We supply SK30 tool holders for milling machines with automatic tool changers, and we need a pull stud to go with them.
The stud screws into the small end of the holder; the spindle's gripper takes hold of it and pulls the holder into the taper.

1. Volume: about 4,000 a year, in a few batches.
2. Spindle side to DIN 69872 size 30, measured from the holder's end face, where the stud must stop: knob 13 mm across, ending at 24 ±0.1; neck 9 mm across; pull face 15° off square to the axis, its outer edge at 19 ±0.1 and farther out than its root; entry lead 30° to the axis; collar 17 mm across; overall length 44 ±0.3. Knob and neck may be up to 0.1 mm under size, never over.
3. The gripper's fingers need the neck clear from 11 to 17 mm.
4. Holder side to DIN 69871: flat end face, counterbore 13 H7 and 5.5 mm deep, then M12 × 1.75, 6H, right hand, threaded to 24 mm from the end face.
5. Drawbar pull is up to 6 kN, and the joint must stay closed under it. The stud must take 15 kN once without yielding.
6. Fitters tighten it to 20 to 24 N m with a standard open-ended spanner.
7. It must pass 5 L/min of water-based coolant to the cutter, at supply pressures up to 70 bar, and lose no more than 5 bar.
8. The coolant tube seals on the flat end of the knob, between 6 and 9 mm across. The drawbar also pushes there to free the taper.
9. Spindle speed is up to 15,000 rpm, so the stud must not be heavy on one side.
10. It must last a year, or 50,000 clampings, with hard steel fingers sliding over the knob. An overload must not snap it without warning.
11. It must not rust in six months of indoor storage.

# The design

## What holds the tool in the spindle

The stud is the only link between drawbar and holder. Four cases size it:

- **Clamping:** 6 kN of tension, up to 50,000 times.
- **Proof:** 15 kN once, through pull face, neck, collar, shank and thread.
- **Fitting:** 24 N m on the spanner grip, which also twists the shank.
- **Coolant:** 5 L/min along the axis.

The standards fix the outline at the gripper and the holder's hole. Still open are the spanner grip, the blends and reliefs, the bore, the steel and its hardness. The conflict is in the steel: the knob must be hard against the fingers, while a hard thread would be brittle.

## Choices that could go another way

| Question | Chosen | Alternative | Why it loses |
|---|---|---|---|
| Spanner grip | Two opposite flats, 13.9 mm apart | Hexagon of the same width | It leaves about 10 mm² of seat: 1,000 MPa at 10 kN of preload, against 290 MPa |
| Hardness | Hard case, tougher core, uncased thread | Hard right through | The thread roots are notches in the load path and would be brittle |
| Sealing at the shank | Close pilot, no ring | Ring in a 2 mm groove in the pilot | Only about 1.3 mm of the 3.35 mm guiding land would remain |
| Blank | Turned from bar | Cold headed | The neck lies between a larger knob and collar, so it would still need turning |

## A seat that stops first

The underside of the collar is the datum for the gripper sizes, so nothing else may touch bottom. The pilot is 5 mm long in a 5.5 mm counterbore. The tip reaches 20 mm into a hole threaded to 24 mm.

The pilot is 12.98 mm across, an f7 fit in 13 H7. It centres the knob on the taper's axis.

Pilot and seat are ground together, and the wheel's corner needs somewhere to run out. One arc of R0.75 cuts the corner down to 12 mm across and 0.1 mm into the seat. It clears a wheel corner of up to R0.6. The section there is 108 mm², well above the thread relief's, so it is not the weak point.

The seat runs from 14.2 to 16.2 mm across. Less the flats, that is about 34 mm².

## Preload against pull

With a torque factor of 0.2, preload is torque / (0.2 × 12 mm): 8.3 kN at 20 N m and 10 kN at 24 N m. Both exceed the 6 kN pull plus the 0.9 kN that 70 bar of coolant can put on the pilot's 13 mm circle, so at that factor the seat stays closed.

At 15 kN the seat lifts and the shank carries everything:

- **Neck**, 8.98 mm across with a 2.5 mm bore: 15,000 / 58.4 = 257 MPa.
- **Thread relief**, 9.6 mm across: 15,000 / 67.5 = 222 MPa. If all 24 N m stayed in it as twist, that would add 139 MPa of shear, or about 327 MPa combined.
- **Thread**, with 8.7 mm of full crests: 15,000 / (0.75 × π × 10.1 × 8.7) = 72 MPa in shear.

A case-hardening steel such as 16MnCr5 has a core yield of about 600 MPa or more, which covers all three before notch effects.

The relief lies below the thread's root and is about 2.5 mm wide there, or 1.4 pitches, so the threading tool can run out. Its corners have R0.6.

## Neck, cone and pull face

The load turns from neck to knob through R1, and from neck to collar through a 45° cone with R2. The straight neck runs from 8.8 to 17.7 mm. A slimmer cone, at 30° to the axis, would end its blend at about 11.5 mm and foul the fingers.

The pull face keeps a flat ring of about 40 mm² (projected) between its root and its R0.2 outer edge. At 6 kN that is 150 MPa if the fingers cover the whole ring; gaps between them raise it. The edge is rounded because the fingers ride over it.

The knob's lead is 2 mm long and leaves an end face 10.7 mm across.

## Getting a spanner on

Flats for a 14 mm spanner are 9.8 mm wide on the collar. The torque gives about 24 N m / 9.8 mm = 2.4 kN at each loaded edge. Flats for a 16 mm spanner would be only 6 mm wide and take 4 kN. At 13.9 mm the flats also stand clear of the pilot, and a socket with a matching slot passes over the knob. Being opposite and equal, they keep the stud balanced.

## A bore that also holds the part for grinding

At 5 L/min, a 2.5 mm bore gives 17 m/s. With about two velocity heads of loss, that is some 3 bar. A 2 mm bore would lose about 7 bar.

Each mouth has a 60° centre for grinding. The knob's is 5.3 mm across, inside the tube's 6 mm sealing limit. The tip's is 3 mm.

## Making 4,000 a year

| Piece and material | Step | What it asks of the shape |
|---|---|---|
| Pull stud, 16MnCr5 | Turn from 18 mm bar, both ends | Shank left plain and over size; 0.1 mm a side left for grinding, 0.05 mm on the seat |
| | Drill from both ends | The bore is over 17 diameters long, so the two holes meet inside |
| | Mill the flats, tumble | Flats open at both ends and clear of the pilot |
| | Carburise, for a case 0.5 to 0.75 mm deep | Shank painted against carbon, bore plugged |
| | Turn the shank to size, cut the thread | Tip chamfer below the thread's root; thread relief |
| | Harden the case to 56 to 60 HRC | Radii at loaded roots |
| | Blacken and oil | Adds no size to allow for |
| | Grind between centres | Centres at both ends; relief at pilot and seat; stock well under the case depth |

Nothing is bought apart from bar. A pull test, a crack test and a fresh coat of oil follow grinding.

## Fitting it to a holder

1. Clean the thread, pilot, seat and the holder's hole. Then oil the seat, and give the thread sealant, or oil once a leak test allows it.
2. Lock the holder in a fixture and screw the stud in by hand until the seat touches.
3. Tighten on the flats to 20 to 24 N m.
4. Check that no gap shows and the bore is clear, then clamp and release once with the spindle stopped.

## Check against the brief

| Need | Verdict |
|---|---|
| 1. Volume | Met: general machines and a few batches; not costed |
| 2. Spindle side | Met: 44 long, ends at 24, edge at 19 before its R0.2 rounding, collar 17, knob 12.98, neck 8.98 mm; pull face 15° off square, lead 30° to the axis |
| 3. Finger room | Met: clear from 8.8 to 17.7 mm |
| 4. Holder side | Met: f7 pilot, M12 × 1.75 right-hand thread, 0.5 mm free under the pilot, 4 mm of thread beyond the tip |
| 5. Pull | Closed at 6 kN by calculation, with 8.3 kN of preload at the least torque; preload and 15 kN to be tested |
| 6. Spanner | Met: 13.9 mm flats for a 14 mm spanner; 24 N m to be tested |
| 7. Coolant | About 3 bar lost by estimate if nothing leaks; leakage is open, and both are to be tested |
| 8. Knob end | Seal face met: flat from 5.3 to 10.7 mm. Push not shown: the buyer must give its force, then the pressure on end face and seat can be worked out |
| 9. Balance | Met by symmetry; residual unbalance to be tested |
| 10. Life and overload | Not shown: notch stress to be worked out; wear, 50,000 clampings and a pull to breaking to be tested, as the neck is the smallest section and is cased. The neck sees 103 MPa at 6 kN before notch effects |
| 11. Rust | To be tested |

The trade-offs, of which leakage, preload and rust stay open:

- **No seal.** The relief opens through the flats, so the seat holds back no coolant. At 70 bar, a 0.01 mm gap round the pilot passes π × 0.013 × 0.00001³ × 7,000,000 / (12 × 0.001 × 0.00335) m³/s, about 0.4 L/min. The loosest fit, with a 0.026 mm gap, could pass up to 18 times that if the thread did not throttle it. That could starve the cutter; and as the leak runs through the bore too, more than about 1.5 L/min of it would break the 5 bar limit. So every thread needs sealant, unless a leak test at 70 bar clears oil alone.
- **Preload depends on friction.** At 20 N m, a torque factor above about 0.24 could let the seat open at 6 kN and 70 bar. So the cleaned seat must be oiled before tightening, and the thread oiled or given sealant. Before release, a test of both kinds of joint, tightened to 20 N m, has to show more than 6.9 kN of preload after repeated clamping, because so short a joint loses preload as seat and thread settle. If it shows less, the buyer must be asked for a higher torque.
- **The tip's centre is small.** It offers about 2 mm² to the grinding thrust and is not cased, so that thrust must stay light.
- **Paint alone can't guard the thread.** A missed patch gives a brittle root, so thread and relief are cut after carburising and before hardening. Even from a shank only 12 mm across, the thread's root would lie about 1.1 mm deep and the relief 1.2 mm, below any stray carbon from a 0.75 mm case. The second turning adds cost.
- **Ground faces are bare steel.** Grinding removes the blackening, so only oil protects them. If they rust in a six-month storage test, the studs need sealed wrapping.

design.py (build123d, millimetres) builds the pieces and their assembly, and ends with product, the parts list, where each made piece names the folder of its shop programs. Its other words: bodies: what moves as one, the first standing still; order: each copy with the way it comes from, and how far; part_of: the larger machine; yearly: how many are made in a year; spec: the ratings, loads, sizes and flows of such a product.

FILE: design.py
"""Pull stud, DIN 69872 form A, size 30. Its axis is z, and z = 0 is the seat of the collar."""
from math import radians, tan

from build123d import *


LENGTH = 44
PLAY = 0.02  # ground off pilot, neck and knob, which must not exceed their nominal sizes

# Knob and neck: DIN 69872 size 30, for the gripper of an SK30 spindle
KNOB_D = 13
KNOB_END = 24
KNOB_LEAD = 2
KNOB_LEAD_ANGLE = 30
PULL_EDGE = 19  # from the seat to the outer edge of the pull face
PULL_ANGLE = 15
PULL_FILLET = 1
PULL_EDGE_ROUND = 0.2  # the gripper's fingers ride over this edge
NECK_D = 9

# Collar: seats on the small end of a DIN 69871 SK30 holder
COLLAR_D = 17
COLLAR_W = 4
COLLAR_CHAMFER = 0.4
CONE_ANGLE = 45
CONE_FILLET = 2
ACROSS_FLATS = 13.9  # for a 14 spanner

# Pilot: 13 f7 in the holder's 13 H7 counterbore
PILOT_D = 13
PILOT_L = 5
PILOT_CHAMFER = 0.3

# Grinding relief, let into both pilot and seat like DIN 509 F. The seat is a stop: thread and pilot hold back the coolant
UNDERCUT_D = 12
UNDERCUT_IN_SEAT = 0.1
UNDERCUT_FILLET = 0.75  # one arc of a full-radius insert, and so wider on the pilot

# Thread: ISO metric M12 x 1.75 6g, right hand, into the holder; drawn plain at its major diameter
THREAD_D = 12
PITCH = 1.75
TIP_D = 8.6
RELIEF_D = 9.6
RELIEF_W = 2.5
RELIEF_FILLET = 0.6
RUN_OUT_ANGLE = 30

# Coolant bore, with a grinding centre in each mouth
BORE_D = 2.5
TIP_CENTRE_D = 3
KNOB_CENTRE_D = 5.3  # DIN 332 A 2.5
CENTRE_ANGLE = 60

TIP = KNOB_END - LENGTH
KNOB_R = (KNOB_D - PLAY) / 2
NECK_R = (NECK_D - PLAY) / 2
PILOT_R = (PILOT_D - PLAY) / 2
UNDERCUT_AT = (UNDERCUT_D / 2 + UNDERCUT_FILLET, UNDERCUT_IN_SEAT - UNDERCUT_FILLET)
THREAD_START = TIP + (THREAD_D - TIP_D) / 2
RELIEF_START = -PILOT_L - RELIEF_W
THREAD_END = RELIEF_START - (THREAD_D - RELIEF_D) / 2 / tan(radians(RUN_OUT_ANGLE))
NECK_START = COLLAR_W + (COLLAR_D / 2 - NECK_R) / tan(radians(CONE_ANGLE))
NECK_END = PULL_EDGE - (KNOB_R - NECK_R) * tan(radians(PULL_ANGLE))
KNOB_END_R = KNOB_R - KNOB_LEAD * tan(radians(KNOB_LEAD_ANGLE))

# The outline from the tip to the knob's end: radius, z, fillet
THREAD = [
    (TIP_D / 2, TIP, 0),
    (THREAD_D / 2, THREAD_START, 0),
    (THREAD_D / 2, THREAD_END, 0),
    (RELIEF_D / 2, RELIEF_START, RELIEF_FILLET),
    (RELIEF_D / 2, -PILOT_L, RELIEF_FILLET),
]
PILOT = [
    (PILOT_R - PILOT_CHAMFER, -PILOT_L, 0),
    (PILOT_R, -PILOT_L + PILOT_CHAMFER, 0),
    (PILOT_R, 0, 0),
    (COLLAR_D / 2 - COLLAR_CHAMFER, 0, 0),
    (COLLAR_D / 2, COLLAR_CHAMFER, 0),
]
KNOB = [
    (COLLAR_D / 2, COLLAR_W, 0),
    (NECK_R, NECK_START, CONE_FILLET),
    (NECK_R, NECK_END, PULL_FILLET),
    (KNOB_R, PULL_EDGE, PULL_EDGE_ROUND),
    (KNOB_R, KNOB_END - KNOB_LEAD, 0),
    (KNOB_END_R, KNOB_END, 0),
]


def make_pull_stud():
    outline = THREAD + PILOT + KNOB
    with BuildPart() as stud:
        # Turned body, with its blends and the grinding relief
        with BuildSketch(Plane.XZ) as section:
            Polygon((0, TIP), *[(r, z) for r, z, _ in outline], (0, KNOB_END), align=None)
            for r, z, radius in outline:
                if radius:
                    fillet(section.vertices().sort_by_distance((r, z, 0))[0], radius)
            with Locations(UNDERCUT_AT):
                Circle(UNDERCUT_FILLET, mode=Mode.SUBTRACT)
        revolve(axis=Axis.Z)

        # Coolant bore, countersunk from both ends
        for end, mouth in (Plane.XY.offset(KNOB_END), KNOB_CENTRE_D), (Plane.YX.offset(-TIP), TIP_CENTRE_D):
            with Locations(end):
                CounterSinkHole(BORE_D / 2, mouth / 2, counter_sink_angle=CENTRE_ANGLE)

        # Spanner flats, running out in the cone
        with BuildSketch():
            with PolarLocations(ACROSS_FLATS / 2, 2):
                Rectangle(COLLAR_D, COLLAR_D, align=(Align.MIN, Align.CENTER))
        extrude(amount=NECK_START, mode=Mode.SUBTRACT)
    return stud.part


AXIS_HEIGHT = ACROSS_FLATS / 2

if __name__ == "__main__":
    assembly = Compound(children=[
        Location((0, 0, AXIS_HEIGHT), (0, 90, 0)) * make_pull_stud(),  # Pull stud-1
    ])

product = {
    "name": "Pull stud DIN 69872 A, SK30",
    "yearly": 4000,
    "part_of": "SK30 tool holder",
    "pieces": {
        "Pull stud": {
            "folder": "pull_stud",
            "material": "case-hardening steel 16MnCr5",
            "finish": "steel",  # blackened, then ground bright on pilot, seat, cone, neck and knob
            "threads": [{"male": True, "d": THREAD_D, "pitch": PITCH, "from": [0, 0, TIP], "to": [0, 0, RELIEF_START]}],
        },
    },
    "bodies": {"stud": ["Pull stud-1"]},
    "order": [{"put": ["Pull stud-1"]}],
    "spec": {
        "size": [LENGTH, COLLAR_D, ACROSS_FLATS],
        "grams": 35,  # with the thread cut
        "mates": [["Pull stud-1", "SK30 pull stud"], ["Pull stud-1", "M12"]],
        "loads": [
            # Proof load, 2.5 times a drawbar's 6 kN. It acts all round the pull face and the holder's thread
            # takes it, with 24 N m of fitting torque; given as one force on the axis
            {"on": "Pull stud-1", "newtons": 15000, "way": [1, 0, 0], "at": [PULL_EDGE, 0, AXIS_HEIGHT]},
            {"in": "Pull stud-1", "bar": 70},
        ],
        "flows": [{"of": "coolant", "bar": 70, "in": [KNOB_END - 1, 0, AXIS_HEIGHT], "out": [TIP + 1, 0, AXIS_HEIGHT], "bore": BORE_D}],
    },
}
